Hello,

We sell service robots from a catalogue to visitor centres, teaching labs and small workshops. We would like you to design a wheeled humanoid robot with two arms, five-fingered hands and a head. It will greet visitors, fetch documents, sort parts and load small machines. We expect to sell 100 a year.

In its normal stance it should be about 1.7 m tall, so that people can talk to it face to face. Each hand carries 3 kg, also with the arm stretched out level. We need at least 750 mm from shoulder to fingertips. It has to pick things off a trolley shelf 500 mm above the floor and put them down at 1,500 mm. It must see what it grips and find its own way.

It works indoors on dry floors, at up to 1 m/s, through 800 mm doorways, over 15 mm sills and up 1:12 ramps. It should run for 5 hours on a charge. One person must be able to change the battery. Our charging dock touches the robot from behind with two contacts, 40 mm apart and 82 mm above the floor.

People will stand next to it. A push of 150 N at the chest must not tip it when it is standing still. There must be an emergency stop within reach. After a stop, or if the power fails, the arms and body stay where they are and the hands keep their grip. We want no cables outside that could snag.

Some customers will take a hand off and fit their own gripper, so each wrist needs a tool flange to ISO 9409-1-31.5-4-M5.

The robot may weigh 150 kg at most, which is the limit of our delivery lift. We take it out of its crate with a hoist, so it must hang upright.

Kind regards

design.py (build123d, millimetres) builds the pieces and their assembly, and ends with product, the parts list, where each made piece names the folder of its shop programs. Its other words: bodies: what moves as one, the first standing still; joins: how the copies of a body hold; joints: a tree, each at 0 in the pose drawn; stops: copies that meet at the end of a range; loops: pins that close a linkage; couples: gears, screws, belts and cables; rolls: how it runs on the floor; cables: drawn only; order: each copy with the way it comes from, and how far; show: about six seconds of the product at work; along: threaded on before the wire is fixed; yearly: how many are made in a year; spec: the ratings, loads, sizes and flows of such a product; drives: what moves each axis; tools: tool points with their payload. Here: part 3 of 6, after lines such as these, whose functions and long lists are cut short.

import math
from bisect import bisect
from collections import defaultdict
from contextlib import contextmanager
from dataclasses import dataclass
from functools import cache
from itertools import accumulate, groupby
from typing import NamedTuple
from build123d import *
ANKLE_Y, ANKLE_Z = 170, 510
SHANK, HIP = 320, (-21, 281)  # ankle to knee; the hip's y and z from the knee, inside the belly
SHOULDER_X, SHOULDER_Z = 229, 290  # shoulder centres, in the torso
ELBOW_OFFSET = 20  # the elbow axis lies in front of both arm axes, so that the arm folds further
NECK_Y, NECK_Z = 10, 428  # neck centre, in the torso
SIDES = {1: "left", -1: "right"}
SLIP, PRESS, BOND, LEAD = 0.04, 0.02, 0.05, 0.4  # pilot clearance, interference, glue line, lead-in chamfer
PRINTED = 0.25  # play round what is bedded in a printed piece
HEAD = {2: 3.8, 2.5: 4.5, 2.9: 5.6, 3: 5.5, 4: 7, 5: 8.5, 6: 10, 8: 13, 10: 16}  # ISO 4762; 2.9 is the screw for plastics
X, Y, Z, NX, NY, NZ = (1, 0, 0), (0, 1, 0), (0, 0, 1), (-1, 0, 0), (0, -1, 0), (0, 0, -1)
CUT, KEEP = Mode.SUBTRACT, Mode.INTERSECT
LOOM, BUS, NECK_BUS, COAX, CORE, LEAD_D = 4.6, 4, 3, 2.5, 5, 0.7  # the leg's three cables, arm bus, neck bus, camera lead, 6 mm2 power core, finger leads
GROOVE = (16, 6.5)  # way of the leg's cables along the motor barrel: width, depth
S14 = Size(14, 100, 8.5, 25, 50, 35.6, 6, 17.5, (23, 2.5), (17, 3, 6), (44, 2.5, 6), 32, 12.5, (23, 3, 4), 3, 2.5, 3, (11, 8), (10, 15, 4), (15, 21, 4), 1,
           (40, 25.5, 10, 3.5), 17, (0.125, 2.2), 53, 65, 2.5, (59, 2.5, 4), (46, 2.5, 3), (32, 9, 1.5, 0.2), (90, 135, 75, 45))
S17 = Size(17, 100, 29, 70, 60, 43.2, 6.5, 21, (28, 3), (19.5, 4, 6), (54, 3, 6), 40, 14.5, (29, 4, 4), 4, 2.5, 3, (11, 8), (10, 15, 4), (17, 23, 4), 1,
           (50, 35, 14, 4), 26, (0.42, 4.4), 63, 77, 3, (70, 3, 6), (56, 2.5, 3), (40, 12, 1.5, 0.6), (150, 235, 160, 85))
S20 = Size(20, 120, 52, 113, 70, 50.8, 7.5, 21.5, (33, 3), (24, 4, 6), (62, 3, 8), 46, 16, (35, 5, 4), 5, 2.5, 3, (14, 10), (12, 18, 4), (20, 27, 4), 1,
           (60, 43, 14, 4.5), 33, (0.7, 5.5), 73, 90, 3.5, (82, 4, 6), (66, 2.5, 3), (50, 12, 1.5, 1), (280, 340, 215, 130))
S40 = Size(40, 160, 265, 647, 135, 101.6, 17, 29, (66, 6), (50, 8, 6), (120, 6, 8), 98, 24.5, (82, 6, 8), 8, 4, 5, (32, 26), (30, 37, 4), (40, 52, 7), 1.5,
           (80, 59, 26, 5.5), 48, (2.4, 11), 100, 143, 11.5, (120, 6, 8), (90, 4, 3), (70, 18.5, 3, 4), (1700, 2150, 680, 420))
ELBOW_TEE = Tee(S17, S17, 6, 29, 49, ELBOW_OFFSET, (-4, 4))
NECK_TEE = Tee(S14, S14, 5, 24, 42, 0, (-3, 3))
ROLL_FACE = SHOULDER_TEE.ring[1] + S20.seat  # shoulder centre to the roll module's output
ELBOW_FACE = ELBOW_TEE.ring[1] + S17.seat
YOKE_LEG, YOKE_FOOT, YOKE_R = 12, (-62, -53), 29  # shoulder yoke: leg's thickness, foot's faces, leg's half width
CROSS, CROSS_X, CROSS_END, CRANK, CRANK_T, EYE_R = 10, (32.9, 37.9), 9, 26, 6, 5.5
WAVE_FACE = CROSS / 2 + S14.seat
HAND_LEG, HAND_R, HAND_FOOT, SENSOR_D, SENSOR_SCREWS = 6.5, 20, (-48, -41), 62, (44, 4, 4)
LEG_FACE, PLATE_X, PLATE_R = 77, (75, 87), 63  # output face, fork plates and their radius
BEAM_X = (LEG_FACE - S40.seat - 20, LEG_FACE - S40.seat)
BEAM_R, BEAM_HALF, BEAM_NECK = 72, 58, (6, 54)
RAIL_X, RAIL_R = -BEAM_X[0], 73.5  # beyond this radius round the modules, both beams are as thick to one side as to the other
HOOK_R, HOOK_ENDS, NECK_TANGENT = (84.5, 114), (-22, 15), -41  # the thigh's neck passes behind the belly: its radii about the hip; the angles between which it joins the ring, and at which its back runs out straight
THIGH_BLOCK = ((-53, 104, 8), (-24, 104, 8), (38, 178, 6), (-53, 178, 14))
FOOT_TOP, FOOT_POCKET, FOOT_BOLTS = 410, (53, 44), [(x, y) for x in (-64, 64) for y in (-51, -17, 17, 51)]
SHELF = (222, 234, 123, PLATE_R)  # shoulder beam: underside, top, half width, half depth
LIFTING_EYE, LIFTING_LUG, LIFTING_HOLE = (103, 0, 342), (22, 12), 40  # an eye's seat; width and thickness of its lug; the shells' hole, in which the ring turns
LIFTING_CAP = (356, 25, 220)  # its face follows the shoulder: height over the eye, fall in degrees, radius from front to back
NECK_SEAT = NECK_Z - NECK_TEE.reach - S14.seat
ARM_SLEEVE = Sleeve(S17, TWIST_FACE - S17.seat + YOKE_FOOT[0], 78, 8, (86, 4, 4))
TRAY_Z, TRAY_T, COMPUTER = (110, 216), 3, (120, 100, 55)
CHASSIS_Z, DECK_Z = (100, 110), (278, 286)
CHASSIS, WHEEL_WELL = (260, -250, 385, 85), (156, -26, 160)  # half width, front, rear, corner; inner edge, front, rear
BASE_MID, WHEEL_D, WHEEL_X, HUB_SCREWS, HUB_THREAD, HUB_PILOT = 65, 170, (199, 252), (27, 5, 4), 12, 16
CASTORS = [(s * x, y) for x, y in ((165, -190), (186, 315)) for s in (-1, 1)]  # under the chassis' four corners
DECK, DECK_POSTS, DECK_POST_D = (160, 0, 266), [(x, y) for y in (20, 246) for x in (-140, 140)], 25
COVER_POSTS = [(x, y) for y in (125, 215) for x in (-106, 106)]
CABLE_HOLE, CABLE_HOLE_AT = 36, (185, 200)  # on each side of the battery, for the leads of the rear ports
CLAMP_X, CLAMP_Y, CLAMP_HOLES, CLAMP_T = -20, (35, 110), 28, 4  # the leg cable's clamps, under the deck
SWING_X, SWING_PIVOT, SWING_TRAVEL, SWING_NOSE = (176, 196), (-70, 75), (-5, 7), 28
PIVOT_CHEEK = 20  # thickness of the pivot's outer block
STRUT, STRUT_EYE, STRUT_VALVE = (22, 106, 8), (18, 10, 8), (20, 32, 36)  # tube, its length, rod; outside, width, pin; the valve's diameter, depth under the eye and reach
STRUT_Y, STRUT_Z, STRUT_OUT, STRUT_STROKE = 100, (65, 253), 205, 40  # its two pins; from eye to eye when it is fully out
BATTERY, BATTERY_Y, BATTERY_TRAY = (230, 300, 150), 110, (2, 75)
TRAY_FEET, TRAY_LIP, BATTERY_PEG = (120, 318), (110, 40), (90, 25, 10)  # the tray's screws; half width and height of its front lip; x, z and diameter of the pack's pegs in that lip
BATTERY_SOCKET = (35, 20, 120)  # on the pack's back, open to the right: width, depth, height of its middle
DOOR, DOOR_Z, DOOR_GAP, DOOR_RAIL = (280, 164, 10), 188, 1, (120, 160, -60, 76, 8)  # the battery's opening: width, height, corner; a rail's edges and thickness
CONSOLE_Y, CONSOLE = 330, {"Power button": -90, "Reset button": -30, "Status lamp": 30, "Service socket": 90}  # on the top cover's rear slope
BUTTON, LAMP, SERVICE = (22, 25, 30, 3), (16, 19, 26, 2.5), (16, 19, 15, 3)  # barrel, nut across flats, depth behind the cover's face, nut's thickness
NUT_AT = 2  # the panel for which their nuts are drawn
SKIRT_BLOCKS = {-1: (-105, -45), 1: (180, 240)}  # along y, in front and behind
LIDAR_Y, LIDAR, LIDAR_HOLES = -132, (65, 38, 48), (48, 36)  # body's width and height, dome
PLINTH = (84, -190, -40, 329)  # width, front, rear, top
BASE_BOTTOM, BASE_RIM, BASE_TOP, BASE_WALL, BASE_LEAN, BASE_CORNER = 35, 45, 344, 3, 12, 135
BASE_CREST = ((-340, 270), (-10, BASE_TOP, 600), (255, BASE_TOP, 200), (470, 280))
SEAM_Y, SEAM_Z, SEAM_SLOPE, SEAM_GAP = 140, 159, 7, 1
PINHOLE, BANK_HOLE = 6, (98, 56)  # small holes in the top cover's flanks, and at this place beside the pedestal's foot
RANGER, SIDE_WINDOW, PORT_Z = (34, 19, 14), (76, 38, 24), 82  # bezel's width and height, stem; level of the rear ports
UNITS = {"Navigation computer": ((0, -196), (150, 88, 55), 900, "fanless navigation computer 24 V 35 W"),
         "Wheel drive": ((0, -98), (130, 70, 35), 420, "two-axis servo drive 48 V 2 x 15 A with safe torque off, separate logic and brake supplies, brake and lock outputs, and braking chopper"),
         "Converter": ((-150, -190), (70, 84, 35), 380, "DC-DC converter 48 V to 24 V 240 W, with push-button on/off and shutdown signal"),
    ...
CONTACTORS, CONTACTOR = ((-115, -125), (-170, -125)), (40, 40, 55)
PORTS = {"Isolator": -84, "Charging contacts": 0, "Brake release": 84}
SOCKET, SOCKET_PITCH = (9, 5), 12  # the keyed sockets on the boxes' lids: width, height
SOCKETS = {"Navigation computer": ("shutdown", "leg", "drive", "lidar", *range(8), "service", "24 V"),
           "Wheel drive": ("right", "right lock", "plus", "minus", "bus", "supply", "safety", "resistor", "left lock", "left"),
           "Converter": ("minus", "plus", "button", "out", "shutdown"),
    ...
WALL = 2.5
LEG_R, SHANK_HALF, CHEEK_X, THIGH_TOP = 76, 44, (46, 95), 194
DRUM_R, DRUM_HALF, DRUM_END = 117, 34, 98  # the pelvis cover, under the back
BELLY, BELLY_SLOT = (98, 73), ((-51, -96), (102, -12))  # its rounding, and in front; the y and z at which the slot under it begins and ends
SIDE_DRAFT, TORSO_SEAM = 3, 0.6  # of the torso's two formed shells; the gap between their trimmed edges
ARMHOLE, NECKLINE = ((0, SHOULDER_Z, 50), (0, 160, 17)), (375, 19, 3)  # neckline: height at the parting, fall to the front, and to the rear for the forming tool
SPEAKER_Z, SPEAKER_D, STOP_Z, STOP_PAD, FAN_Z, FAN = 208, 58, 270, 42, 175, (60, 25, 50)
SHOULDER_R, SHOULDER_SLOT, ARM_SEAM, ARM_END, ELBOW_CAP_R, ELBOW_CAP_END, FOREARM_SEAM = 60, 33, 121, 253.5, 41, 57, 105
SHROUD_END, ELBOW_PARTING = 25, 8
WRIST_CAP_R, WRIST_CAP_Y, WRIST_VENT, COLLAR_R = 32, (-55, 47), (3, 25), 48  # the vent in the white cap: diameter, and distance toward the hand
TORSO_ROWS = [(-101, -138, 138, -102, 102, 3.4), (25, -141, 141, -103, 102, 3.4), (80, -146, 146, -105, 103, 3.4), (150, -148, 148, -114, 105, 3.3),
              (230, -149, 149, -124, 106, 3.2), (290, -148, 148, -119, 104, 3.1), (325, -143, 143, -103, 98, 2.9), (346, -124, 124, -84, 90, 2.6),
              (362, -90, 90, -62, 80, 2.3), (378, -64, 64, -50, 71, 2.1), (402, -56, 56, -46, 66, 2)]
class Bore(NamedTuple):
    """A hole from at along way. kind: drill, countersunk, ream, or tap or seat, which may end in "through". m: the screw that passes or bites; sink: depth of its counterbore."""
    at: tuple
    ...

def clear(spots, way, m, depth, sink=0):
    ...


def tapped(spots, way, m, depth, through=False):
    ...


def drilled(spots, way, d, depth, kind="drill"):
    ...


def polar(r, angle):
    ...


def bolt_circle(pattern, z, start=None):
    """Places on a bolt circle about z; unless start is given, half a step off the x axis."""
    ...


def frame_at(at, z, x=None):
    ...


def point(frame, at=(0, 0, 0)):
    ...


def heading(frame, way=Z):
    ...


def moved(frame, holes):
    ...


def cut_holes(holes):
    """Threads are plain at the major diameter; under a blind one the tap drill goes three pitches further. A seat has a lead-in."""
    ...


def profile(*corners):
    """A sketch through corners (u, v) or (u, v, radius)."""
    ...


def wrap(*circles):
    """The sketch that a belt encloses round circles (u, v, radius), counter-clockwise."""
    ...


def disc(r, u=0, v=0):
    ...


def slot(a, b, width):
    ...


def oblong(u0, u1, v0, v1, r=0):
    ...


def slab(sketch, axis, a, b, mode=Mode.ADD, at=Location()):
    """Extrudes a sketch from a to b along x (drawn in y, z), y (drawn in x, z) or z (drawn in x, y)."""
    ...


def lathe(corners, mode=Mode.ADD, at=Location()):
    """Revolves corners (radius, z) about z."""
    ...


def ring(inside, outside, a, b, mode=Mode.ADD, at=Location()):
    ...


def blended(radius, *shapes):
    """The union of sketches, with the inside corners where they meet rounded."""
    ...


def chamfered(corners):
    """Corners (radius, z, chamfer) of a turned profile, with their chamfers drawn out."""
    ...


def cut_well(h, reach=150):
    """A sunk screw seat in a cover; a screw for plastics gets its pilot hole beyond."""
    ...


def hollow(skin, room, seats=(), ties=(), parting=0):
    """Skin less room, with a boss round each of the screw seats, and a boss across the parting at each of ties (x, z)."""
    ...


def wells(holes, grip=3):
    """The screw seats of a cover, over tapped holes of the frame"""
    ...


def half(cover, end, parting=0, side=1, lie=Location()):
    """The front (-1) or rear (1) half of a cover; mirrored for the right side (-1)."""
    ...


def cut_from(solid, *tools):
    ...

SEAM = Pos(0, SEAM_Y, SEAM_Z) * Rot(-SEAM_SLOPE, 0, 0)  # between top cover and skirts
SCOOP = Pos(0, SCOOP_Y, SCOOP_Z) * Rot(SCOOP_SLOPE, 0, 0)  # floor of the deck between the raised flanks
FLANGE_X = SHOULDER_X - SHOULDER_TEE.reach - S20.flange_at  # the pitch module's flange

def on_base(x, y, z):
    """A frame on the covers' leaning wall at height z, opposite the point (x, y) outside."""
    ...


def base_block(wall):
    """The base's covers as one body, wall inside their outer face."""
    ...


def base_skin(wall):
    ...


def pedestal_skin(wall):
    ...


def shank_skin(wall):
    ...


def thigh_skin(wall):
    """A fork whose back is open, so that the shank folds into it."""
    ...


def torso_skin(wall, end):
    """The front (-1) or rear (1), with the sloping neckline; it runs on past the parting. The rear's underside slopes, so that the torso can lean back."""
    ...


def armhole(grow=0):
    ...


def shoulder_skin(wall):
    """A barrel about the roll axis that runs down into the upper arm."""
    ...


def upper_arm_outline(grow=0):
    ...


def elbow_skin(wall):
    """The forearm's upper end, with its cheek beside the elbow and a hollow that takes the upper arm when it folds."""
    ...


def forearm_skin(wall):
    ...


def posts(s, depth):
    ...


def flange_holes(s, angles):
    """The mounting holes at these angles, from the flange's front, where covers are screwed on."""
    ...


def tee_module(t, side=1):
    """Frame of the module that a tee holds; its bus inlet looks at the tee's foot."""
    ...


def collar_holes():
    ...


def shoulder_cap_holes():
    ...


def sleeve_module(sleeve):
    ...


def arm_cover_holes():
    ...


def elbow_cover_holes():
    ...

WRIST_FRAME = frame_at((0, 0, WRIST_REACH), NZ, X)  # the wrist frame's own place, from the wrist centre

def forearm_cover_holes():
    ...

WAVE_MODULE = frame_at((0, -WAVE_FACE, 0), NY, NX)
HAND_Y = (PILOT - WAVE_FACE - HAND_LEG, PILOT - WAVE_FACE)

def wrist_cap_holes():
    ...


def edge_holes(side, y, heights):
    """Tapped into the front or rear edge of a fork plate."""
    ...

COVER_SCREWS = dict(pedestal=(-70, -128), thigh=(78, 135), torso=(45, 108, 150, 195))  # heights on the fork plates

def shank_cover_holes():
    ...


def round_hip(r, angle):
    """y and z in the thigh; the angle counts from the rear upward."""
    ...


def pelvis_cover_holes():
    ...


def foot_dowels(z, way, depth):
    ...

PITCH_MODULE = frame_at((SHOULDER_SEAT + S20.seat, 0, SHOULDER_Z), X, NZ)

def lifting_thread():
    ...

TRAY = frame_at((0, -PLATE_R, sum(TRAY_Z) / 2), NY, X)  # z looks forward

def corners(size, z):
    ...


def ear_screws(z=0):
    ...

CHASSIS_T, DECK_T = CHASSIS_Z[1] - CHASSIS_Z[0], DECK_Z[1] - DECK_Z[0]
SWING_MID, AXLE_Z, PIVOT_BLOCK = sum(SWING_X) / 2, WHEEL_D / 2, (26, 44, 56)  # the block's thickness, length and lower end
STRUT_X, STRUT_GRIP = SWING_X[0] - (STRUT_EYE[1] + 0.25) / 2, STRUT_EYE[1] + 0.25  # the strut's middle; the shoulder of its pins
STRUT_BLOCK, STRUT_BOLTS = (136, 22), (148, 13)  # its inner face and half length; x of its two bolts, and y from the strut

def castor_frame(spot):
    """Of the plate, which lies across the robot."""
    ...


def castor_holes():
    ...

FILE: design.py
def wheel_frame(side):
    """On the swing arm's outer face, with z outward."""
    return frame_at((side * SWING_X[1], BASE_MID, AXLE_Z), (side, 0, 0), Z)


def hub_threads():
    return tapped(bolt_circle(HUB_SCREWS, 0), Z, HUB_SCREWS[1], HUB_THREAD, True)


def make_hub_stator():
    a, b = (x - SWING_X[1] for x in WHEEL_X)
    with BuildPart() as stator:
        lathe(chamfered([(4, -4), ((HUB_PILOT - SLIP) / 2, -4, LEAD), ((HUB_PILOT - SLIP) / 2, 0), (19, 0), (19, a + 10), (56, a + 10), (56, b - 12), (10, b - 12), (10, b - 5), (0, b - 5), (0, 14), (4, 14)]))
        cut_holes(hub_threads())
    return stator.part


def make_hub_wheel():
    a, b = (x - SWING_X[1] for x in WHEEL_X)
    with BuildPart() as wheel:
        lathe([(19.05, a + 2), (66, a + 2), (66, a), (AXLE_Z, a, 9), (AXLE_Z, b, 9), (66, b), (66, b - 2), (0, b - 2), (0, b - 4.5), (10.05, b - 4.5), (10.05, b - 11), (57, b - 11), (57, a + 9), (19.05, a + 9)])
    return wheel.part


def hub_screws(side):
    return moved(wheel_frame(side), clear(bolt_circle(HUB_SCREWS, SWING_X[0] - SWING_X[1]), Z, HUB_SCREWS[1], SWING_X[1] - SWING_X[0]))


def swing_arm_holes():
    t = SWING_X[1] - SWING_X[0]
    return (drilled([(SWING_X[1], *SWING_PIVOT)], NX, 14 - PRESS, t, "seat through") + drilled([(SWING_X[1], BASE_MID, AXLE_Z)], NX, HUB_PILOT, t, "seat through") + hub_screws(1)
            + tapped([(SWING_X[0], STRUT_Y, STRUT_Z[0])], X, 6, t, True))


def swung(spot, angle):
    """Where a place (y, z) of the swing arm gets to when the wheel rises by that angle."""
    return tuple(Vector(SWING_PIVOT) + (Vector(spot) - SWING_PIVOT).rotate(Axis.Z, angle))[:2]


def make_swing_arm():
    """The chassis stops it: its nose when the wheel drops, and its back, at the edge of the well, when the wheel rises."""
    (y, z), (drop, rise), end = SWING_PIVOT, SWING_TRAVEL, STRUT_Y + 11
    nose, back = swung((y - SWING_NOSE, CHASSIS_Z[0]), -drop), swung((WHEEL_WELL[1], CHASSIS_Z[0]), -rise)[1]
    with BuildPart() as arm:
        slab(blended(10, disc(21, BASE_MID, AXLE_Z), profile(nose, (nose[0], z - 20, 20), (end, z - 20, 10), (end, back, 20), (y, back))), "x", *SWING_X)
        cut_holes(swing_arm_holes())
    return arm.part


def strut_eye(neck):
    """On the origin, with its neck toward z = neck."""
    outside, width, bore = STRUT_EYE
    slab((disc(outside / 2) + oblong(-6, 6, *sorted((0, neck)))) - disc(bore / 2 + 0.05), "x", -width / 2, width / 2)


def make_strut_tube():
    """It hangs from its eye; the valve that locks it looks forward."""
    (d, length, rod), (valve, low, reach), neck = STRUT, STRUT_VALVE, -14
    with BuildPart() as tube:
        lathe(chamfered([(0, neck), (d / 2, neck, 1.5), (d / 2, neck - length, 2), (rod / 2 + 0.05, neck - length), (rod / 2 + 0.05, -low - valve), (0, -low - valve)]))
        slab(disc(valve / 2, 0, -low), "y", -reach, 0)
        strut_eye(neck)
    return tube.part


def make_strut_rod():
    with BuildPart() as rod:
        slab(disc(STRUT[2] / 2), "z", 12, STRUT[1] + 4)
        strut_eye(14)
    return rod.part


def strut_bolts(side, z):
    x, y = STRUT_BOLTS
    return [(side * x, STRUT_Y + k * y, z) for k in (-1, 1)], NZ, 8


def strut_block_holes():
    return tapped([(SWING_X[0] - STRUT_GRIP, STRUT_Y, STRUT_Z[1])], NX, 6, 13) + tapped(*strut_bolts(1, DECK_Z[0]), 15)


def make_strut_block():
    """Under the deck; it takes the strut's upper pin."""
    (inner, half_l), low = STRUT_BLOCK, STRUT_Z[1] - STRUT_EYE[0] / 2
    with BuildPart() as block:
        slab(profile((STRUT_Y - half_l, DECK_Z[0]), (STRUT_Y - half_l, low, 10), (STRUT_Y + half_l, low, 10), (STRUT_Y + half_l, DECK_Z[0])), "x", inner, SWING_X[0] - STRUT_GRIP)
        cut_holes(strut_block_holes())
    return block.part


def pivot_faces(outer):
    """The inner block, which is tapped for the pivot screw, or the outer one, which carries its shoulder."""
    return (SWING_X[1] + 0.2, SWING_X[1] + PIVOT_CHEEK) if outer else (SWING_X[0] - PIVOT_BLOCK[0], SWING_X[0] - 0.2)


def pivot_bolts(side, outer, z):
    return [(side * round(sum(pivot_faces(outer)) / 2), SWING_PIVOT[0] + y, z) for y in (-13, 13)], NZ, 8


def pivot_block_holes(outer):
    a, b = pivot_faces(outer)
    bore = drilled([(b, *SWING_PIVOT)], NX, 12, b - a, "ream") if outer else tapped([(b, *SWING_PIVOT)], NX, 10, b - a, True)
    return bore + tapped(*pivot_bolts(1, outer, CHASSIS_Z[0]), 18)


def make_pivot_block(outer):
    (y, _), (_, length, low) = SWING_PIVOT, PIVOT_BLOCK
    with BuildPart() as block:
        slab(profile((y - length / 2, CHASSIS_Z[0]), (y - length / 2, low, 14), (y + length / 2, low, 14), (y + length / 2, CHASSIS_Z[0])), "x", *pivot_faces(outer))
        cut_holes(pivot_block_holes(outer))
    return block.part


def ear_holes(size):
    return clear([(0, s * (size[1] / 2 - 5), 3) for s in (1, -1)], NZ, 4, 3)


def socket_spots(kind, size):
    """In rows, about the middle of the lid."""
    names = SOCKETS[kind]
    across = min(len(names), int((size[0] - 4) / SOCKET_PITCH))
    rows = math.ceil(len(names) / across)
    return {name: (SOCKET_PITCH * (k % across - (across - 1) / 2), SOCKET_PITCH * (k // across - (rows - 1) / 2)) for k, name in enumerate(names)}


def make_unit(kind, size):
    """A bought box with two ears, and a ribbed lid that carries its sockets."""
    (w, d, h), (wide, high) = size, SOCKET
    with BuildPart() as box:
        slab(oblong(-w / 2, w / 2, -d / 2, d / 2, 3), "z", 0, 3)
        slab(oblong(-w / 2, w / 2, 10 - d / 2, d / 2 - 10, 3), "z", 0, h)
        with Locations((0, 0, h)), GridLocations(8, 0, int(w / 8) - 1, 1):
            Box(4, d, 5, mode=CUT)
        for x, y in socket_spots(kind, size).values():
            slab(profile((0, 0), (wide, 0), (wide, wide - 2), (wide - 2, wide), (0, wide)), "z", h - 2.5, h + high, at=Pos(x - wide / 2, y - wide / 2))
        cut_holes(ear_holes(size))
    return box.part


def port_frame(kind):
    """Under the rear edge of the chassis, with y to the rear."""
    return Pos(PORTS[kind], CHASSIS[2] - 22, CHASSIS_Z[0])


def port_threads():
    return tapped([(x, 0, 0) for x in (-22, 22)], NZ, 5, 10, True)


PORT_PINS = {"Charging contacts": ((-20, 16), (20, 16)), "Isolator": ((-16, 24),), "Brake release": ((-14, 20), (18, 20))}  # x and diameter of what comes through the skirt


def make_port(kind):
    z = PORT_Z - CHASSIS_Z[0]
    with BuildPart() as port:
        slab(oblong(-34, 34, 2 * z, 0, 3), "y", -16, 30)
        for x, d in PORT_PINS[kind]:
            slab(disc(d / 2, x, z), "y", 30, 76)
        cut_holes(port_threads())
    return port.part


BATTERY_AT = Pos(0, BATTERY_Y, CHASSIS_Z[1])


TRAY_END = BATTERY[1] / 2 + 20  # from the pack's middle to the tray's rear edge, and to its front lip
BATTERY_FOOT = 3  # thickness of the pack's rear flange


def tray_feet(end):
    return clear([(s * TRAY_FEET[0] / 2, end * TRAY_FEET[1] / 2, BATTERY_TRAY[0]) for s in (1, -1)], NZ, 6, BATTERY_TRAY[0])


def battery_screws():
    """They pass the pack's flange and the tray's rear feet."""
    return clear([(*h.at[:2], h.at[2] + BATTERY_FOOT) for h in tray_feet(1)], NZ, 6, BATTERY_FOOT)


def peg_holes():
    x, z, d = BATTERY_PEG
    return drilled([(s * x, -TRAY_END, z) for s in (1, -1)], NY, d + 0.5, BATTERY_TRAY[0])


def battery_window():
    x, y = BATTERY[0] / 2 - 30, BATTERY[1] / 2 - 40
    return oblong(-x, x, -y, y, 15)


def make_battery_tray():
    """A channel that guides the pack, and a lip that takes its pegs."""
    (t, high), (lip, top), x, y = BATTERY_TRAY, TRAY_LIP, BATTERY[0] / 2 + 0.5, TRAY_END
    with BuildPart() as tray:
        slab(profile((-x - t, high), (-x - t, 0, 2 * t), (x + t, 0, 2 * t), (x + t, high), (x, high), (x, t, t), (-x, t, t), (-x, high)), "y", 2 * t - y, y)
        slab(profile((-y - t, top), (-y - t, 0, 2 * t), (2 * t - y, 0), (2 * t - y, t), (-y, t, t), (-y, top)), "x", -lip, lip)
        slab(battery_window(), "z", 0, t, CUT)
        cut_holes(tray_feet(-1) + tray_feet(1) + peg_holes())
    return tray.part


def make_battery():
    """Two pegs in front; behind, a flange, a handle and a keyed socket, whose leads leave sideways."""
    (w, d, h), t, peg, (wide, deep, level) = BATTERY, BATTERY_TRAY[0], BATTERY_PEG[2] / 2, BATTERY_SOCKET
    with BuildPart() as battery:
        slab(oblong(-w / 2, w / 2, t, t + h, 4), "y", -d / 2, d / 2)
        for hole in peg_holes():
            lathe(chamfered([(0, d / 2 - TRAY_END), (peg, d / 2 - TRAY_END), (peg, t + 4, 2), (0, t + 4)]), at=frame_at(hole.at, hole.way))
        slab(oblong(-TRAY_FEET[0] / 2 - 12, TRAY_FEET[0] / 2 + 12, d / 2 - 5, TRAY_END - 2, 4), "z", t, t + BATTERY_FOOT)
        slab(oblong(-50, 50, d / 2 - 20, d / 2 + 36, 12) - oblong(-42, 42, d / 2 - 10, d / 2 + 28, 6), "z", h / 2 - 4, h / 2 + 8)
        slab(oblong(-w / 2, wide - w / 2, level - 12, level + 12, 3), "y", d / 2, d / 2 + deep)
        cut_holes(battery_screws())
    return battery.part


def skirt_screws(end, side):
    a, b = SKIRT_BLOCKS[end]
    return clear([(side * (CHASSIS[0] - 11), y, CHASSIS_Z[1] + 6) for y in (a + 12, b - 12)], NZ, 5, 6)


def post_screws(z, way, t):
    return clear([(*p, z) for p in DECK_POSTS], way, 10, t)


def under(frame, holes, depth):
    """Tapped through a plate of that thickness, beyond these clearance holes."""
    return [tapped([tuple(Vector(h.at) + Vector(h.way) * h.depth)], h.way, h.m, depth, True)[0] for h in moved(frame, holes)]


def chassis_holes():
    top = CHASSIS_Z[1]
    boxes = [(spot, size) for spot, size, *_ in UNITS.values()] + [(spot, CONTACTOR) for spot in CONTACTORS]
    held = [(castor_frame(spot), castor_holes()) for spot in CASTORS] + [(Pos(*spot, top), ear_holes(size)) for spot, size in boxes] + [(BATTERY_AT, tray_feet(-1) + tray_feet(1))]
    passed = post_screws(CHASSIS_Z[0], Z, CHASSIS_T) + drilled([(s * CABLE_HOLE_AT[0], CABLE_HOLE_AT[1], top) for s in SIDES], NZ, CABLE_HOLE, CHASSIS_T)
    for s in (1, -1):
        held += [(Location(), skirt_screws(-1, s) + skirt_screws(1, s))]
        passed += [h for outer in (False, True) for h in clear(*pivot_bolts(s, outer, top), CHASSIS_T)]
    return passed + [h for kind in PORTS for h in port_screws(kind)] + [h for frame, holes in held for h in under(frame, holes, CHASSIS_T)]


def port_screws(kind):
    """Flush, so that the battery slides over them."""
    return [h._replace(kind="countersunk") for h in clear([point(port_frame(kind), (h.at[0], 0, CHASSIS_T)) for h in port_threads()], NZ, 5, CHASSIS_T)]


def make_chassis():
    (x, front, rear, corner), (well, a, b) = CHASSIS, WHEEL_WELL
    side = [(x, front, corner), (x, a, 4), (well, a, 8), (well, b, 8), (x, b, 4), (x, rear, corner)]
    with BuildPart() as chassis:
        slab(profile(*side, *[(-u, v, r) for u, v, r in side[::-1]]), "z", *CHASSIS_Z)
        cut_holes(chassis_holes())
    return chassis.part


POST_H = DECK_Z[0] - CHASSIS_Z[1]


def deck_post_holes():
    return tapped([(0, 0, 0)], Z, 10, 22) + tapped([(0, 0, POST_H)], NZ, 10, 22)


def deck_post_profile():
    return chamfered([(0, 0), (DECK_POST_D / 2, 0, 0.5), (DECK_POST_D / 2, POST_H, 0.5), (0, POST_H)])


def make_deck_post():
    with BuildPart() as post:
        lathe(deck_post_profile())
        cut_holes(deck_post_holes())
    return post.part


LIDAR_AT = Pos(0, LIDAR_Y, DECK_Z[1])


def foot_screws():
    return clear([(x, y + ANKLE_Y, DECK_Z[0]) for x, y in FOOT_BOLTS], Z, 10, DECK_T)


def lidar_screws():
    return moved(LIDAR_AT, clear(corners(LIDAR_HOLES, -DECK_T), Z, 3, DECK_T))


def clamp_frame(y):
    return frame_at((CLAMP_X, y, DECK_Z[0]), NZ, X)


def clamp_holes():
    return clear([(s * CLAMP_HOLES / 2, 0, CLAMP_T) for s in (1, -1)], NZ, 4, CLAMP_T)


def make_cable_clamp():
    x, saddle = CLAMP_HOLES / 2 + 5, GROOVE[0] / 2
    with BuildPart() as clamp:
        slab(oblong(-x, x, -5, 5, 2), "z", 0, CLAMP_T)
        slab(oblong(-saddle - 2.5, saddle + 2.5, 0, LOOM + 2.5, 1), "y", -5, 5)
        slab(oblong(-saddle, saddle, 0, LOOM), "y", -5, 5, CUT)
        cut_holes(clamp_holes())
    return clamp.part


def deck_holes():
    return (post_screws(DECK_Z[1], NZ, DECK_T) + foot_screws() + lidar_screws() + moved(Pos(0, ANKLE_Y), foot_dowels(DECK_Z[1], NZ, DECK_T))
            + [h for s in SIDES for h in clear(*strut_bolts(s, DECK_Z[1]), DECK_T)]
            + tapped([(*p, DECK_Z[1]) for p in COVER_POSTS], NZ, 4, DECK_T, True) + [h for y in CLAMP_Y for h in under(clamp_frame(y), clamp_holes(), DECK_T)])


def make_deck():
    (x, front, rear), tongue = DECK, LIDAR[0] / 2
    with BuildPart() as deck:
        slab(profile((x, front, 18), (x, rear, 18), (-x, rear, 18), (-x, front, 18), (-tongue - 25, front, 30), (-tongue, LIDAR_Y - tongue, 8), (tongue, LIDAR_Y - tongue, 8), (tongue + 25, front, 30)), "z", *DECK_Z)
        slab(oblong(-45, 45, ANKLE_Y - 40, ANKLE_Y + 40, 20), "z", *DECK_Z, CUT)
        cut_holes(deck_holes())
    return deck.part


def lidar_threads():
    return tapped(corners(LIDAR_HOLES, 0), Z, 3, 6, True)


def make_lidar():
    w, h, dome = LIDAR
    with BuildPart() as lidar:
        slab(oblong(-w / 2, w / 2, -w / 2, w / 2, 14), "z", 0, h)
        lathe([(0, h), (dome / 2, h), (dome / 2, h + dome / 2 + 3, dome / 2 - 0.5), (0, h + dome / 2 + 3)])
        cut_holes(lidar_threads())
    return lidar.part


def make_ranger(width, height, stem):
    """A range sensor: bezel, window, and a stem that passes the cover."""
    with BuildPart() as ranger:
        slab(oblong(-width / 2, width / 2, -height / 2, height / 2, 9), "z", 0, 1.5)
        slab(oblong(2 - width / 2, width / 2 - 2, 2 - height / 2, height / 2 - 2, 7), "z", 1, 1.5, CUT)
        slab(disc(stem / 2), "z", -16, 0)
    return ranger.part


def make_panel_nut(d, flats, thick):
    with BuildPart() as nut:
        with BuildSketch(Plane.XY.offset(-NUT_AT)):
            RegularPolygon(flats / 2, 6, major_radius=False)
            Circle(d / 2 + 0.04, mode=CUT)
        extrude(amount=-thick)
    return nut.part


def make_button_body():
    """The panel's face lies on z = 0, as for lamp and socket. A ring round the button lights up."""
    r, depth = BUTTON[0] / 2, BUTTON[2]
    with BuildPart() as body_:
        lathe(chamfered([(0, -depth), (r - 1, -depth), (r - 1, -16), (r, -16), (r, 0), (r + 1.5, 0), (r + 1.5, 2.2, 0.8), (9.7, 2.2), (9.7, 1.95), (8.6, 1.95), (8.6, -3.4), (0, -3.4)]))
        with Locations((0, 0, -depth - 3.5)), Locations((0, 0), *(polar(5.5, a) for a in range(0, 360, 90))):
            Box(0.5, 2.8, 7)
    return body_.part


def make_button():
    with BuildPart() as button:
        lathe([(0, -0.3), (8.5, -0.3), (8.5, 2.5, 0.25), (0, 2.5)])
    return button.part


def make_lamp_bezel():
    r, depth = LAMP[0] / 2, LAMP[2]
    with BuildPart() as bezel:
        lathe(chamfered([(0, -depth), (r, -depth, 0.4), (r, 0), (r + 1, 0), (r + 1, 2, 0.7), (5.25, 2), (5.25, -2), (0, -2)]))
    return bezel.part


def make_lamp_lens():
    with BuildPart() as lens:
        lathe([(0, -2), (5.22, -2), (5.22, 3.8, 1.7), (0, 3.8)])
    return lens.part


def make_service_shell():
    r, depth = SERVICE[0] / 2, SERVICE[2]
    with BuildPart() as shell:
        lathe(chamfered([(6, -depth), (r, -depth), (r, 0), (r + 2, 0), (r + 2, 4, 0.4), (6, 4)]))
    return shell.part


def make_service_insert():
    """With its four contacts"""
    depth = SERVICE[2]
    with BuildPart() as insert:
        lathe([(0, -depth), (5.97, -depth), (5.97, -5), (4.2, -5), (4.2, 3.5), (0, 3.5)])
        cut_holes(drilled(bolt_circle((5.5, 0, 4), 3.5), NZ, 1.05, 9))
    return insert.part


# ================================================================ Covers of the base
RANGERS = [on_base(0, -400, 240), *(on_base(s * 350, -280, 243) for s in (1, -1))]
RANGERS += [on_base(s * 330, 460, 200) for s in (1, -1)]  # at the rear corners
SIDE_WINDOWS = [on_base(s * 400, 100, 262) for s in (1, -1)]
DOOR_AT = on_base(0, 600, DOOR_Z)  # it carries a third such sensor, which looks astern for the dock
REAR_SLOPE = (Vector(0, *BASE_CREST[3]) - (0, *BASE_CREST[2][:2])).normalized()
VENTS = [on_base(s * 400, 100, z) * Pos(x, 0) for s in (1, -1) for z in (222, 196) for x in range(-42, 43, 7)]
PINHOLES = [on_base(s * 400, -35, 285) for s in (1, -1)]  # in the flanks
ON_SEAM = SEAM.inverse()


def console_frame(name):
    _, y, z = Vector(0, *BASE_CREST[2][:2]) + REAR_SLOPE * ((CONSOLE_Y - BASE_CREST[2][0]) / REAR_SLOPE.Y)
    return frame_at((CONSOLE[name], y, z), (0, -REAR_SLOPE.Z, REAR_SLOPE.Y), X)


def on_bank(x, y):
    """A frame on the top cover, under the point (x, y)."""
    return frame_at(*base_skin(0).find_intersection_points(Axis((x, y, 2 * BASE_TOP), NZ))[0])

def cover_screws():
    """Flush, beside the pedestal"""
    return [h._replace(kind="countersunk") for h in clear([(*p, BASE_TOP) for p in COVER_POSTS], NZ, 4, BASE_WALL)]


def top_cover_holes():
    through = [(frame, RANGER[2] + 2 * BOND) for frame in RANGERS] + [(frame, SIDE_WINDOW[2] + 2 * BOND) for frame in SIDE_WINDOWS] + [(frame, 4) for frame in VENTS]
    through += [(frame, PINHOLE) for frame in PINHOLES + [on_bank(s * BANK_HOLE[0], BANK_HOLE[1]) for s in SIDES]]
    through += [(console_frame(name), d + 0.2) for name, (d, *_) in zip(CONSOLE, (BUTTON, BUTTON, LAMP, SERVICE))]
    return moved(ON_SEAM, [Bore(point(frame, (0, 0, 1)), heading(frame, NZ), d, BASE_WALL + 3) for frame, d in through] + [h._replace(depth=BASE_WALL + 1) for h in cover_screws()])


def top_cover_openings():
    """For the pedestal and the lidar, square to the seam. The pedestal's cover hides the first, which lets the top cover slide up the fork"""
    y_foot, y_lidar = point(ON_SEAM, (0, ANKLE_Y, BASE_TOP))[1], point(ON_SEAM, (0, LIDAR_Y, 295))[1]
    x, y, w = PLATE_X[1] + 5.5, LEG_R + 2, LIDAR[0] / 2 + 2
    return [oblong(-x, x, y_foot - y, y_foot + y, 7), oblong(-w, w, y_lidar - w, y_lidar + w, 15)]


def door_opening():
    """In the rear wall's own frame; it runs on into the skirt."""
    w, h, r = DOOR
    return oblong(-w / 2, w / 2, -h / 2 - r, h / 2, r)


def make_top_cover():
    """Built on the plane of the seam."""
    shell = cut_from(base_skin(0), base_skin(BASE_WALL))
    with BuildPart() as cover:
        add(ON_SEAM * shell)
        slab(disc(700), "z", -300, SEAM_GAP / 2, CUT)
        for opening in top_cover_openings():
            slab(opening, "z", 0, 300, CUT)
        slab(door_opening(), "z", -2 * BASE_WALL, BASE_WALL, CUT, ON_SEAM * DOOR_AT)
        cut_holes(top_cover_holes())
    return cover.part


def door_screws():
    inner, _, low, high, _ = DOOR_RAIL
    return clear([(s * (inner + 9), y, 0) for s in (1, -1) for y in (low + 12, high - 12)], NZ, 4, BASE_WALL)


def door_holes():
    return door_screws() + drilled([(0, 0, 0)], NZ, SIDE_WINDOW[2] + 0.4, BASE_WALL)


def make_battery_door():
    """Flush with the rear wall"""
    x, y, r = DOOR[0] / 2 - DOOR_GAP, DOOR[1] / 2 - DOOR_GAP, DOOR[2] - DOOR_GAP
    with BuildPart() as door:
        slab(profile((-x, -y, 2), (x, -y, 2), (x, y, r), (-x, y, r)), "z", -BASE_WALL, 0)
        cut_holes(door_holes())
    return door.part


def door_rail_holes():
    return under(Location(), door_screws()[:2], DOOR_RAIL[4])


def make_door_rail():
    """Half of it is bonded behind the top cover; the door lies on the other half"""
    *edges, t = DOOR_RAIL
    with BuildPart() as rail:
        slab(oblong(*edges, 4), "z", -BASE_WALL - t, -BASE_WALL)
        cut_holes(door_rail_holes())
    return rail.part


DOOR_SILL = round(point(DOOR_AT, (0, -DOOR[1] / 2, -BASE_WALL))[2])  # the skirt's edge under the door


def skirt_holes(end):
    return [Bore(point(port_frame(kind), (x, 78, PORT_Z - CHASSIS_Z[0])), NY, d + 2, 35) for kind in PORTS for x, d in PORT_PINS[kind] if end > 0]


def make_skirt(end):
    shell = cut_from(base_block(0), base_block(BASE_WALL))
    with BuildPart() as skirt:
        add(shell)
        slab(oblong(-400, 400, BASE_RIM, 400), "y", *sorted((SEAM_Y + end * SEAM_GAP / 2, end * 600)), KEEP)
        slab(disc(700), "z", -SEAM_GAP / 2, 300, CUT, SEAM)
        if end > 0:
            slab(oblong(-DOOR[0] / 2, DOOR[0] / 2, DOOR_SILL, BASE_TOP), "y", CHASSIS[2], 600, CUT)
        cut_holes(skirt_holes(end))
    return skirt.part


def make_skirt_block(end, side):
    """Glued into the skirt"""
    x, z, room = CHASSIS[0], CHASSIS_Z[1], base_block(BASE_WALL)
    with BuildPart() as block:
        slab(profile(*[(side * u, v) for u, v in ((x - 20, z), (x + 70, z), (x + 70, z + 30), (x + 30, z + 30), (x - 2, z + 6), (x - 20, z + 6))]), "y", *SKIRT_BLOCKS[end])
        add(room, mode=KEEP)
        cut_holes(skirt_screws(end, side))
    return block.part


def make_lidar_plinth():
    w, front, rear, top = PLINTH
    with BuildPart() as plinth:
        extrude(Pos(0, 0, top) * slot((0, front + w / 2), (0, rear - w / 2), w), amount=-50, taper=-5)
        fillet(plinth.faces().sort_by(Axis.Z)[-1].edges(), 4)
        slab(slot((0, front + w / 2), (0, rear - w / 2), w - 2 * WALL), "z", top - 50, top - WALL, CUT)
        slab(disc(LIDAR[2] / 2 + 0.5, 0, LIDAR_Y), "z", top - 10, top, CUT)
        slab(disc(500), "z", -100, 0, CUT, SCOOP)
    return plinth.part


# ================================================================ Covers of the leg and torso
def fork_seats(fork):
    return wells([h for s in (1, -1) for h in edge_holes(s, PLATE_R, COVER_SCREWS[fork])], 2.5 if fork == "thigh" else 4)


def axle_openings(z=0, reach=CHEEK_X[0] + 2 * WALL):
    """Where a leg module and its support ring pass the side walls."""
    slab(disc(S40.od / 2 + 3, 0, z), "x", 0, reach, CUT)
    slab(disc(PLATE_R + 1.5, 0, z), "x", -reach, 0, CUT)


TIES = dict(pedestal=[(s * x, z) for s in (1, -1) for x, z in ((25, -91), (78.5, 68.5))],
            shank=[(s * 35, z) for s in (1, -1) for z in (100, SHANK - 100)],
            thigh=[(s * x, z) for s in (1, -1) for x, z in ((78.5, -68.5), (53, 90))],
            shoulder=[(-47, -102), (47, -102)], elbow=[(-39, -96), (52.5, 31.5)], forearm=[(-40, 163), (40, 163)])


@cache
def pedestal_cover():
    shell, base = hollow(pedestal_skin(0), pedestal_skin(WALL), fork_seats("pedestal"), TIES["pedestal"]), base_skin(0)
    with BuildPart() as cover:
        add(shell)
        add(ANKLE.inverse() * Pos(0, 0, 0.5) * base, mode=CUT)
        axle_openings()
    return cover.part


def make_pedestal_cover(end):
    return half(pedestal_cover(), end)


SHANK_LIE = Rot(41, 0, 0)  # as the halves lie in the printer


@cache
def shank_cover():
    shell = hollow(shank_skin(0), shank_skin(WALL), wells(shank_cover_holes(), 4), TIES["shank"])
    with BuildPart() as cover:
        add(shell)
        for z in (0, SHANK):
            axle_openings(z)
    return cover.part


def make_shank_cover(end):
    return half(shank_cover(), end, lie=SHANK_LIE)


@cache
def thigh_cover():
    shell = hollow(thigh_skin(0), thigh_skin(WALL), fork_seats("thigh"), TIES["thigh"])
    with BuildPart() as cover:
        add(shell)
        axle_openings()
        slab(oblong(BEAM_X[0] - 1, DRUM_HALF - 1, 0, BEAM_NECK[1]), "z", THIGH_TOP - 3 * WALL, THIGH_TOP + 1, CUT)
    return cover.part


def make_thigh_cover(end):
    """The sloping wall under the thigh's blocks belongs to the rear half."""
    x, shell = CHEEK_X[0] + WALL + 0.5, thigh_cover()
    with BuildPart() as cover:
        add(shell)
        with BuildPart(mode=KEEP if end > 0 else CUT):
            slab(oblong(-150, 150, -150, 250), "y", 0, 150)
            slab(oblong(-x, x, THIGH_BLOCK[1][1] - 4, 140), "y", THIGH_BLOCK[1][0], 0)
    return cover.part


def make_pelvis_cover():
    """A hood over the thigh's neck, which closes the slot under the back at every angle of the hip"""
    low = HOOK_ENDS[0] + 5
    with BuildPart() as cover:
        slab(disc(DRUM_R, *HIP), "x", -DRUM_HALF, DRUM_HALF)
        slab(disc(DRUM_R - WALL, *HIP), "x", WALL - DRUM_HALF, DRUM_HALF - WALL, CUT)
        slab(profile(HIP, (BEAM_NECK[1] - 8, THIGH_BLOCK[3][1] + 4), round_hip(DRUM_R - WALL, NECK_TANGENT)), "x", WALL - DRUM_HALF, DRUM_HALF - WALL, CUT)
        slab(disc(RAIL_R, *HIP), "x", -DRUM_HALF, DRUM_HALF, CUT)
        slab(profile((BEAM_NECK[0] - 4, THIGH_TOP + 0.5), (150, THIGH_TOP + 0.5), (150, 450), round_hip(170, DRUM_END), HIP, (BEAM_NECK[0] - 4, HIP[1])), "x", -DRUM_HALF, DRUM_HALF, KEEP)
        slab(disc(HOOK_R[0] + 0.5, *HIP) & profile(HIP, round_hip(200, -100), round_hip(200, low)), "x", -DRUM_HALF, DRUM_HALF, CUT)
        for h in wells(pelvis_cover_holes()):
            slab(disc(5), "z", WALL + RAIL_X + h.depth - DRUM_HALF, h.depth, at=frame_at(h.at, h.way))
            cut_well(h)
    return cover.part


SPEAKER_AT = frame_at((0, -115, SPEAKER_Z), NY, X)
FAN_AT = frame_at((0, 95, FAN_Z), NY, X)
STOP_AT = frame_at((0, 107, STOP_Z), Y, X)


def fan_screws():
    return clear([(s * FAN[2] / 2, s * FAN[2] / 2, FAN[1]) for s in (1, -1)], NZ, 2.9, FAN[1])


def hip_slot(end):
    """The frame that the router works in, and the slot as seen there: under the belly, and up the back."""
    (y0, z0), (y1, z1), x = *BELLY_SLOT, DRUM_HALF + 1.5
    if end < 0:
        return frame_at((0, 0, z0), NZ, X), oblong(-x, x, -15, -y0, 8)
    frame = frame_at((0, y1, z1), (0, 1, -1), X)
    return frame, oblong(-x, x, 0, 150, 8)


def neck_hole():
    return disc(COLLAR_R + 1.5, 0, NECK_Y)


def lifting_hole(side):
    return disc(LIFTING_HOLE / 2, side * LIFTING_EYE[0], LIFTING_EYE[1])


def stop_hole():
    return disc(STOP_PAD / 2 + PRINTED)


def torso_shell(end):
    """One skin, with its share of the openings for the arms, the neck, the thigh and the lifting eyes."""
    (frame, hip), outside, inside = hip_slot(end), half(torso_skin(0, end), end, end * TORSO_SEAM / 2), torso_skin(WALL, end)
    with BuildPart() as shell:
        add(outside)
        add(inside, mode=CUT)
        slab(hip, "z", -20, 60, CUT, frame)
        slab(neck_hole(), "z", NECK_SEAT - 10, NECK_Z + 50, CUT)
        for s in SIDES:
            slab(armhole(), "x", *sorted((s * SHELF[2], s * 250)), CUT)
            slab(lifting_hole(s), "z", LIFTING_EYE[2] - 4, NECK_Z, CUT)
    return shell.part


def torso_shell_holes(end):
    """The speaker's ring of holes in front; behind, the fan's grille and the ways to the screws"""
    if end < 0:
        return moved(SPEAKER_AT, drilled(bolt_circle((SPEAKER_D - 10, 0, 20), 12), NZ, 2, 10))
    grille = [p for ring_d, count in ((22, 10), (35, 16), (48, 22)) for p in bolt_circle((ring_d, 0, count), -13)]
    return moved(FAN_AT, drilled(grille, Z, 5, 8)) + drilled([(h.at[0], 104, h.at[2]) for h in fork_seats("torso")], NY, HEAD[4] + 1, 12)


def make_torso_shell_front():
    shell = torso_shell(-1)
    with BuildPart() as cover:
        add(shell)
        cut_holes(torso_shell_holes(-1))
    return cover.part


def make_chest_frame():
    """Glued into the front shell: the speaker's ring, and bosses for the arms of the computer tray"""
    ears, room, under_it, r = moved(TRAY, ear_screws(TRAY_T)), torso_skin(WALL, -1), torso_skin(WALL + 3, -1), SPEAKER_D / 2
    with BuildPart() as frame:
        for x, _, z in (h.at for h in ears):
            slab(slot((0, SPEAKER_Z), (x, z), 14), "y", -150, ears[0].at[1])
        add(under_it, mode=CUT)
        for h in ears:
            slab(disc(4), "z", 0, 60, at=frame_at(h.at, h.way))
        slab(disc(r + 2), "z", -4, 20, at=SPEAKER_AT)
        lathe([(0, -4), (r + 0.2, -4), (r + 0.2, 0), (r - 1.5, 0), (r - 1.5, 20), (0, 20)], CUT, SPEAKER_AT)
        cut_holes([h._replace(d=2.3, depth=11) for h in ears])
        add(room, mode=KEEP)
    return frame.part


def make_torso_shell_rear():
    shell = torso_shell(1)
    with BuildPart() as cover:
        add(shell)
        slab(stop_hole(), "z", -10, 10, CUT, STOP_AT)
        cut_holes(torso_shell_holes(1))
    return cover.part


def make_back_frame():
    """Glued into the rear shell: screw wells on two rails, the fan's duct, and a pad for the stop button, which comes through the shell"""
    seats, room, x, duct = fork_seats("torso"), torso_skin(WALL, 1), sum(PLATE_X) / 2, point(FAN_AT)[1]
    with BuildPart() as frame:
        for s in SIDES:
            slab(slot(*[(s * x, COVER_SCREWS["torso"][k]) for k in (0, -1)], 10), "y", duct - 6, 120)
        slab(slot((-x, FAN_Z), (x, FAN_Z), 12), "y", duct, 120)
        slab(oblong(-FAN[0] / 2, FAN[0] / 2, -FAN[0] / 2, FAN[0] / 2, 4), "z", -25, 0, at=FAN_AT)
        slab(wrap((0, FAN_Z, 8), (0, STOP_Z, STOP_PAD / 2 + 5)), "y", duct + 3, 120)
        for h in seats:
            slab(disc(HEAD[4] / 2 + 2.4), "z", -60, h.depth, at=frame_at(h.at, h.way))
        add(room, mode=KEEP)
        slab(disc(STOP_PAD / 2), "z", -8, 0, at=STOP_AT)
        slab(disc(STOP_PAD / 2 - 2.5), "z", -12, -4, CUT, STOP_AT)
        slab(disc(FAN[0] / 2 - 2), "z", -25, 0, CUT, FAN_AT)
        for h in seats:
            cut_well(h)
        cut_holes(moved(STOP_AT, drilled([(0, 0, 0)], NZ, 22.3, 6)) + moved(FAN_AT, drilled([(*h.at[:2], 0) for h in fan_screws()], NZ, 2.3, 10)))
    return frame.part


def make_speaker():
    r = SPEAKER_D / 2
    with BuildPart() as speaker:
        lathe([(0, -6), (8, -7), (r - 4, 0), (r, 0), (r, -3), (r - 3, -3), (16, -11), (16, -20), (0, -20)])
    return speaker.part


def make_fan():
    size, t, _ = FAN
    with BuildPart() as fan:
        slab(oblong(-size / 2, size / 2, -size / 2, size / 2, 4), "z", 0, t)
        ring(26, size - 3, 0, t, CUT)
        with Locations((0, 0, t / 2)), PolarLocations(size / 3, 7):
            Box(size / 3 - 2, 1.2, t - 6, rotation=(45, 0, 0))
        cut_holes(fan_screws())
    return fan.part


def make_stop_body():
    with BuildPart() as stop:
        lathe([(0, -13), (11, -13), (11, 0), (14.75, 0), (14.75, 11, 1.2), (9.2, 11), (9.2, 5), (0, 5)])
    return stop.part


def make_stop_head():
    with BuildPart() as stop:
        lathe([(0, 10), (9.1, 10), (9.1, 20), (20, 20, 1.5), (20, 39, 9), (0, 39)])
    return stop.part


def make_stop_nut():
    with BuildPart() as nut:
        ring(22, 29, -10, -4)
    return nut.part


def make_stop_contacts():
    with BuildPart() as contacts:
        slab(oblong(-14.75, 14.75, -14.75, 14.75, 2), "z", -19, -13)
        with Locations((0, 0, -33)), GridLocations(10, 0, 2, 1):
            Box(9.7, 38, 28)
    return contacts.part


def make_lifting_cap():
    """Lies flush in the shoulder; its foot straddles the lug, which keeps it from turning"""
    (x, y, seat), (high, fall, crown), lug = LIFTING_EYE, LIFTING_CAP, LIFTING_LUG[0] / 2 + PRINTED
    face = Pos(x, y, high) * Rot(0, fall, 0)
    with BuildPart() as cap:
        slab(disc(LIFTING_HOLE / 2 - 2 * PRINTED, x, y), "z", seat, NECK_Z)
        slab(disc(crown - WALL, 0, -crown), "x", -40, 40, CUT, face)
        slab(disc(lug + 3, x, y), "z", seat - 2, NECK_Z)
        slab(oblong(-lug, lug, seat - 2, seat), "x", x - 20, x + 20, CUT)
        slab(disc(crown, 0, -crown), "x", -40, 40, KEEP, face)
        cut_well(wells(lifting_thread())[0])
    return cap.part


def armhole_screws():
    return moved(PITCH_MODULE, wells(flange_holes(S20, (30, 150, 210, 330))))


def make_armhole_panel():
    """The dark panel under the shoulder, and the collar round the pitch module."""
    bore, end = S20.od / 2 + 2, -S20.proud - 0.5
    with BuildPart() as panel:
        slab(armhole(-0.5), "x", FLANGE_X - 8, 160)
        slab(disc(S20.flange / 2 + 0.5, 0, SHOULDER_Z), "x", 0, FLANGE_X, CUT)
        slab(wrap(*[(0, z, r) for z, r in ((SHOULDER_Z - 80, 26), (ARMHOLE[1][1], ARMHOLE[1][2] - 3))]), "x", 0, FLANGE_X + 7, CUT)
        slab(disc(240, TORSO_ROWS[3][2] - 240.5), "z", 0, NECK_Z, KEEP)
        lathe([(0, -S20.flange_at), (47, -S20.flange_at), (47, -22), (46, -21), (46, -14), (41, end), (0, end)], at=PITCH_MODULE)
        slab(disc(bore), "z", -S20.flange_at, 0, CUT, PITCH_MODULE)
        for h in armhole_screws():
            slab(slot((0, SHOULDER_Z), h.at[1:], HEAD[h.m] + 0.7), "x", h.at[0], 200, CUT)
        cut_holes(armhole_screws())
    return panel.part


# ================================================================ Covers of the arm
def drum_screws():
    return wells(flange_holes(S20, (30, 90, 150)))


def make_shoulder_drum():
    """Closes the slot that the shoulder cap turns in. It lies in the roll module's frame, and its hood is on +y."""
    middle, half_w, r, web = -ROLL_FACE, SHOULDER_SLOT - 1, SHOULDER_R - WALL - 0.8, -S20.flange_at
    with BuildPart() as drum:
        lathe([(r - 2.8, middle - half_w), (r, middle, 150), (r - 2.8, middle + half_w), (r - 4.8, middle + half_w), (r - 2, middle, 148), (r - 4.8, middle - half_w)])
        ring(S20.od + 4, 2 * r - 5, web, web + 3)
        slab(profile((0, 0), polar(47, 20), polar(47, 43), polar(200, 43), polar(200, 137), polar(47, 137), polar(47, 160)), "z", -100, 0, KEEP)
        cut_holes(drum_screws())
    return drum.part


@cache
def shoulder_cap():
    shell = hollow(shoulder_skin(0), shoulder_skin(WALL), wells(shoulder_cap_holes()), TIES["shoulder"])
    with BuildPart() as cap:
        add(shell)
        slab(profile((0, 0), polar(100, 52), (-100, 100), polar(120, 230)), "y", -SHOULDER_SLOT, SHOULDER_SLOT, CUT)
    return cap.part


def make_shoulder_cap(end, side):
    return half(shoulder_cap(), end, side=side)


ARM_SLEEVE_AT = Pos(0, 0, YOKE_FOOT[0] - ARM_SLEEVE.length) * Rot(0, 0, -90)
TWIST_MODULE = ARM_SLEEVE_AT * sleeve_module(ARM_SLEEVE)


def arm_cover_screws():
    return moved(ARM_SLEEVE_AT, wells(arm_cover_holes(), 5))


def make_upper_arm_cover():
    mouth = S17.flange / 2 + 0.5
    inside = [(r - WALL, z + WALL * (k == 2), *[f - WALL for f in rest]) for k, (r, z, *rest) in enumerate(upper_arm_outline())]
    with BuildPart() as cover:
        lathe([*upper_arm_outline(), (mouth, -ARM_END), (mouth, WALL - ARM_END), *inside[::-1]])
        for h in arm_cover_screws():
            slab(disc(4.8), "z", -4, h.depth, at=frame_at(h.at, h.way))
            cut_well(h, 20)
    return cover.part


def elbow_tee_frame():
    return frame_at((0, ELBOW_OFFSET, ELBOW_TEE.reach), NZ, X)


def elbow_module(side):
    return elbow_tee_frame() * tee_module(ELBOW_TEE, side)


def shroud_screws(side):
    return moved(elbow_module(side), wells(flange_holes(S17, (90, 270))))


def make_elbow_shroud(side):
    (a, b), web = ELBOW_TEE.ring, ELBOW_FACE - S17.flange_at
    with BuildPart() as shroud:
        slab(disc(ELBOW_CAP_R), "x", a, SHROUD_END)
        slab(disc(S17.flange / 2 + 0.4), "x", a, web, CUT)
        slab(disc(S17.flange / 2 + 0.4), "x", web + 3, SHROUD_END, CUT)
        slab(disc(S17.od / 2 + 2), "x", a, SHROUD_END, CUT)
        slab(profile((-32, 5), (62, -15), (62, 60), (-32, 60)), "x", a, b + 0.3, CUT)
        slab(oblong(3, 17, 30, 60), "x", a, web - 1, CUT)  # room for a screw head
        cut_holes(shroud_screws(1))
        if side < 0:
            mirror(about=Plane.YZ, mode=Mode.REPLACE)
    return shroud.part


def cap_screws(s, frame, grip=4):
    """They pass the cap and the drive board into the standoffs."""
    return moved(frame, clear(posts(s, s.board_end + grip), Z, s.post_screws[1], grip))


def end_cap(s, frame, radius, start, end, edge):
    """A cup over a module's board, from depth start to end."""
    lathe([(0, -end), (radius, -end, edge), (radius, -start), (radius - 2, -start), (radius - 2, 2 - end, edge - 2), (0, 2 - end)], at=frame)
    for h in cap_screws(s, frame):
        slab(disc(2.8), "z", 0, h.depth, at=frame_at(h.at, h.way))
        slab(disc(3.6), "z", s.board_end + h.depth + 1.5 - end, 1, at=frame_at(h.at, h.way))
        cut_well(h, 20)


def make_elbow_cap(side):
    frame = elbow_module(1)
    with BuildPart() as cap:
        end_cap(S17, frame, ELBOW_CAP_R, ELBOW_FACE - ELBOW_TEE.ring[0] + 0.5, ELBOW_FACE + ELBOW_CAP_END, 8)
        slab(oblong(3, ELBOW_OFFSET + 5, 20, 50), "x", -34, 0, CUT)  # the cable comes in
        if side < 0:
            mirror(about=Plane.YZ, mode=Mode.REPLACE)
    return cap.part


@cache
def elbow_cover():
    shell = hollow(elbow_skin(0), elbow_skin(WALL), wells(elbow_cover_holes()), TIES["elbow"], ELBOW_PARTING)
    with BuildPart() as cover:
        add(shell)
        slab(disc(S17.od / 2 + 3), "x", 0, 36, CUT)
        slab(disc(ELBOW_TEE.reach - 1), "x", ELBOW_TEE.ring[0] - 1, ELBOW_TEE.ring[1] + 1, CUT)  # lets the tee's web pass
    return cover.part


def make_elbow_cover(end, side):
    return half(elbow_cover(), end, ELBOW_PARTING, side)


def forearm_seats():
    return moved(WRIST_FRAME, wells(forearm_cover_holes()))


@cache
def forearm_cover():
    return hollow(forearm_skin(0), forearm_skin(WALL), forearm_seats(), TIES["forearm"])


def make_forearm_cover(end):
    return half(forearm_cover(), end)


def make_wrist_rear_cap():
    with BuildPart() as cap:
        end_cap(S14, WAVE_MODULE, WRIST_CAP_R, WAVE_FACE + CROSS / 2 + 3, WAVE_FACE + WRIST_CAP_Y[1], 4)
        slab(profile((0, -3), (WRIST_CAP_Y[1] - 5, -3, 2), (WRIST_CAP_Y[1] - 5, 3, 2), (34, 3), (26, 16, 3), (0, 16)), "x", -40, -22, CUT)  # the cable comes in
    return cap.part


def make_wrist_front_cap():
    face, rim = WRIST_CAP_Y[0], HAND_Y[1] + 1
    with BuildPart() as cap:
        lathe([(0, -face), (WRIST_CAP_R, -face, 4), (WRIST_CAP_R, -rim), (WRIST_CAP_R - 2, -rim), (WRIST_CAP_R - 2, -face - 1.6, 2), (0, -face - 1.6)], at=frame_at((0, 0, 0), NY))
        slab(oblong(-HAND_R - 0.3, HAND_R + 0.3, -50, -10), "y", HAND_Y[0] - 0.3, 0, CUT)
        slab(disc(WRIST_VENT[0] / 2, 0, -WRIST_VENT[1]), "y", face, rim, CUT)
        for h in wells(wrist_cap_holes()):
            slab(disc(4), "z", -2.8, h.depth, at=frame_at(h.at, h.way))
            cut_well(h, 20)
    return cap.part


# ================================================================ Covers of the head
NECK_TEE_AT = Pos(0, 0, -NECK_TEE.reach)


def collar_screw():
    return moved(NECK_TEE_AT, wells(collar_holes()[:1]))


def make_neck_collar():
    """The rear half; turned round, it is the front one."""
    low, top, h = NECK_SEAT + 3 - NECK_Z, 12, collar_screw()[0]
    with BuildPart() as collar:
        lathe([(COLLAR_R, low), (COLLAR_R, 0, 40), (COLLAR_R - 3, top), (COLLAR_R - 3 - WALL, top), (COLLAR_R - WALL, 0, 38), (COLLAR_R - WALL, low)])
        slab(disc(4.2), "z", h.at[1] + 1 - COLLAR_R, h.depth, at=frame_at(h.at, h.way))
        cut_well(h)
        slab(slot((0, 0), (0, -3), S14.barrel + 4), "x", -60, 60, CUT)
        slab(disc(100), "y", 0, 100, KEEP)
    return collar.part
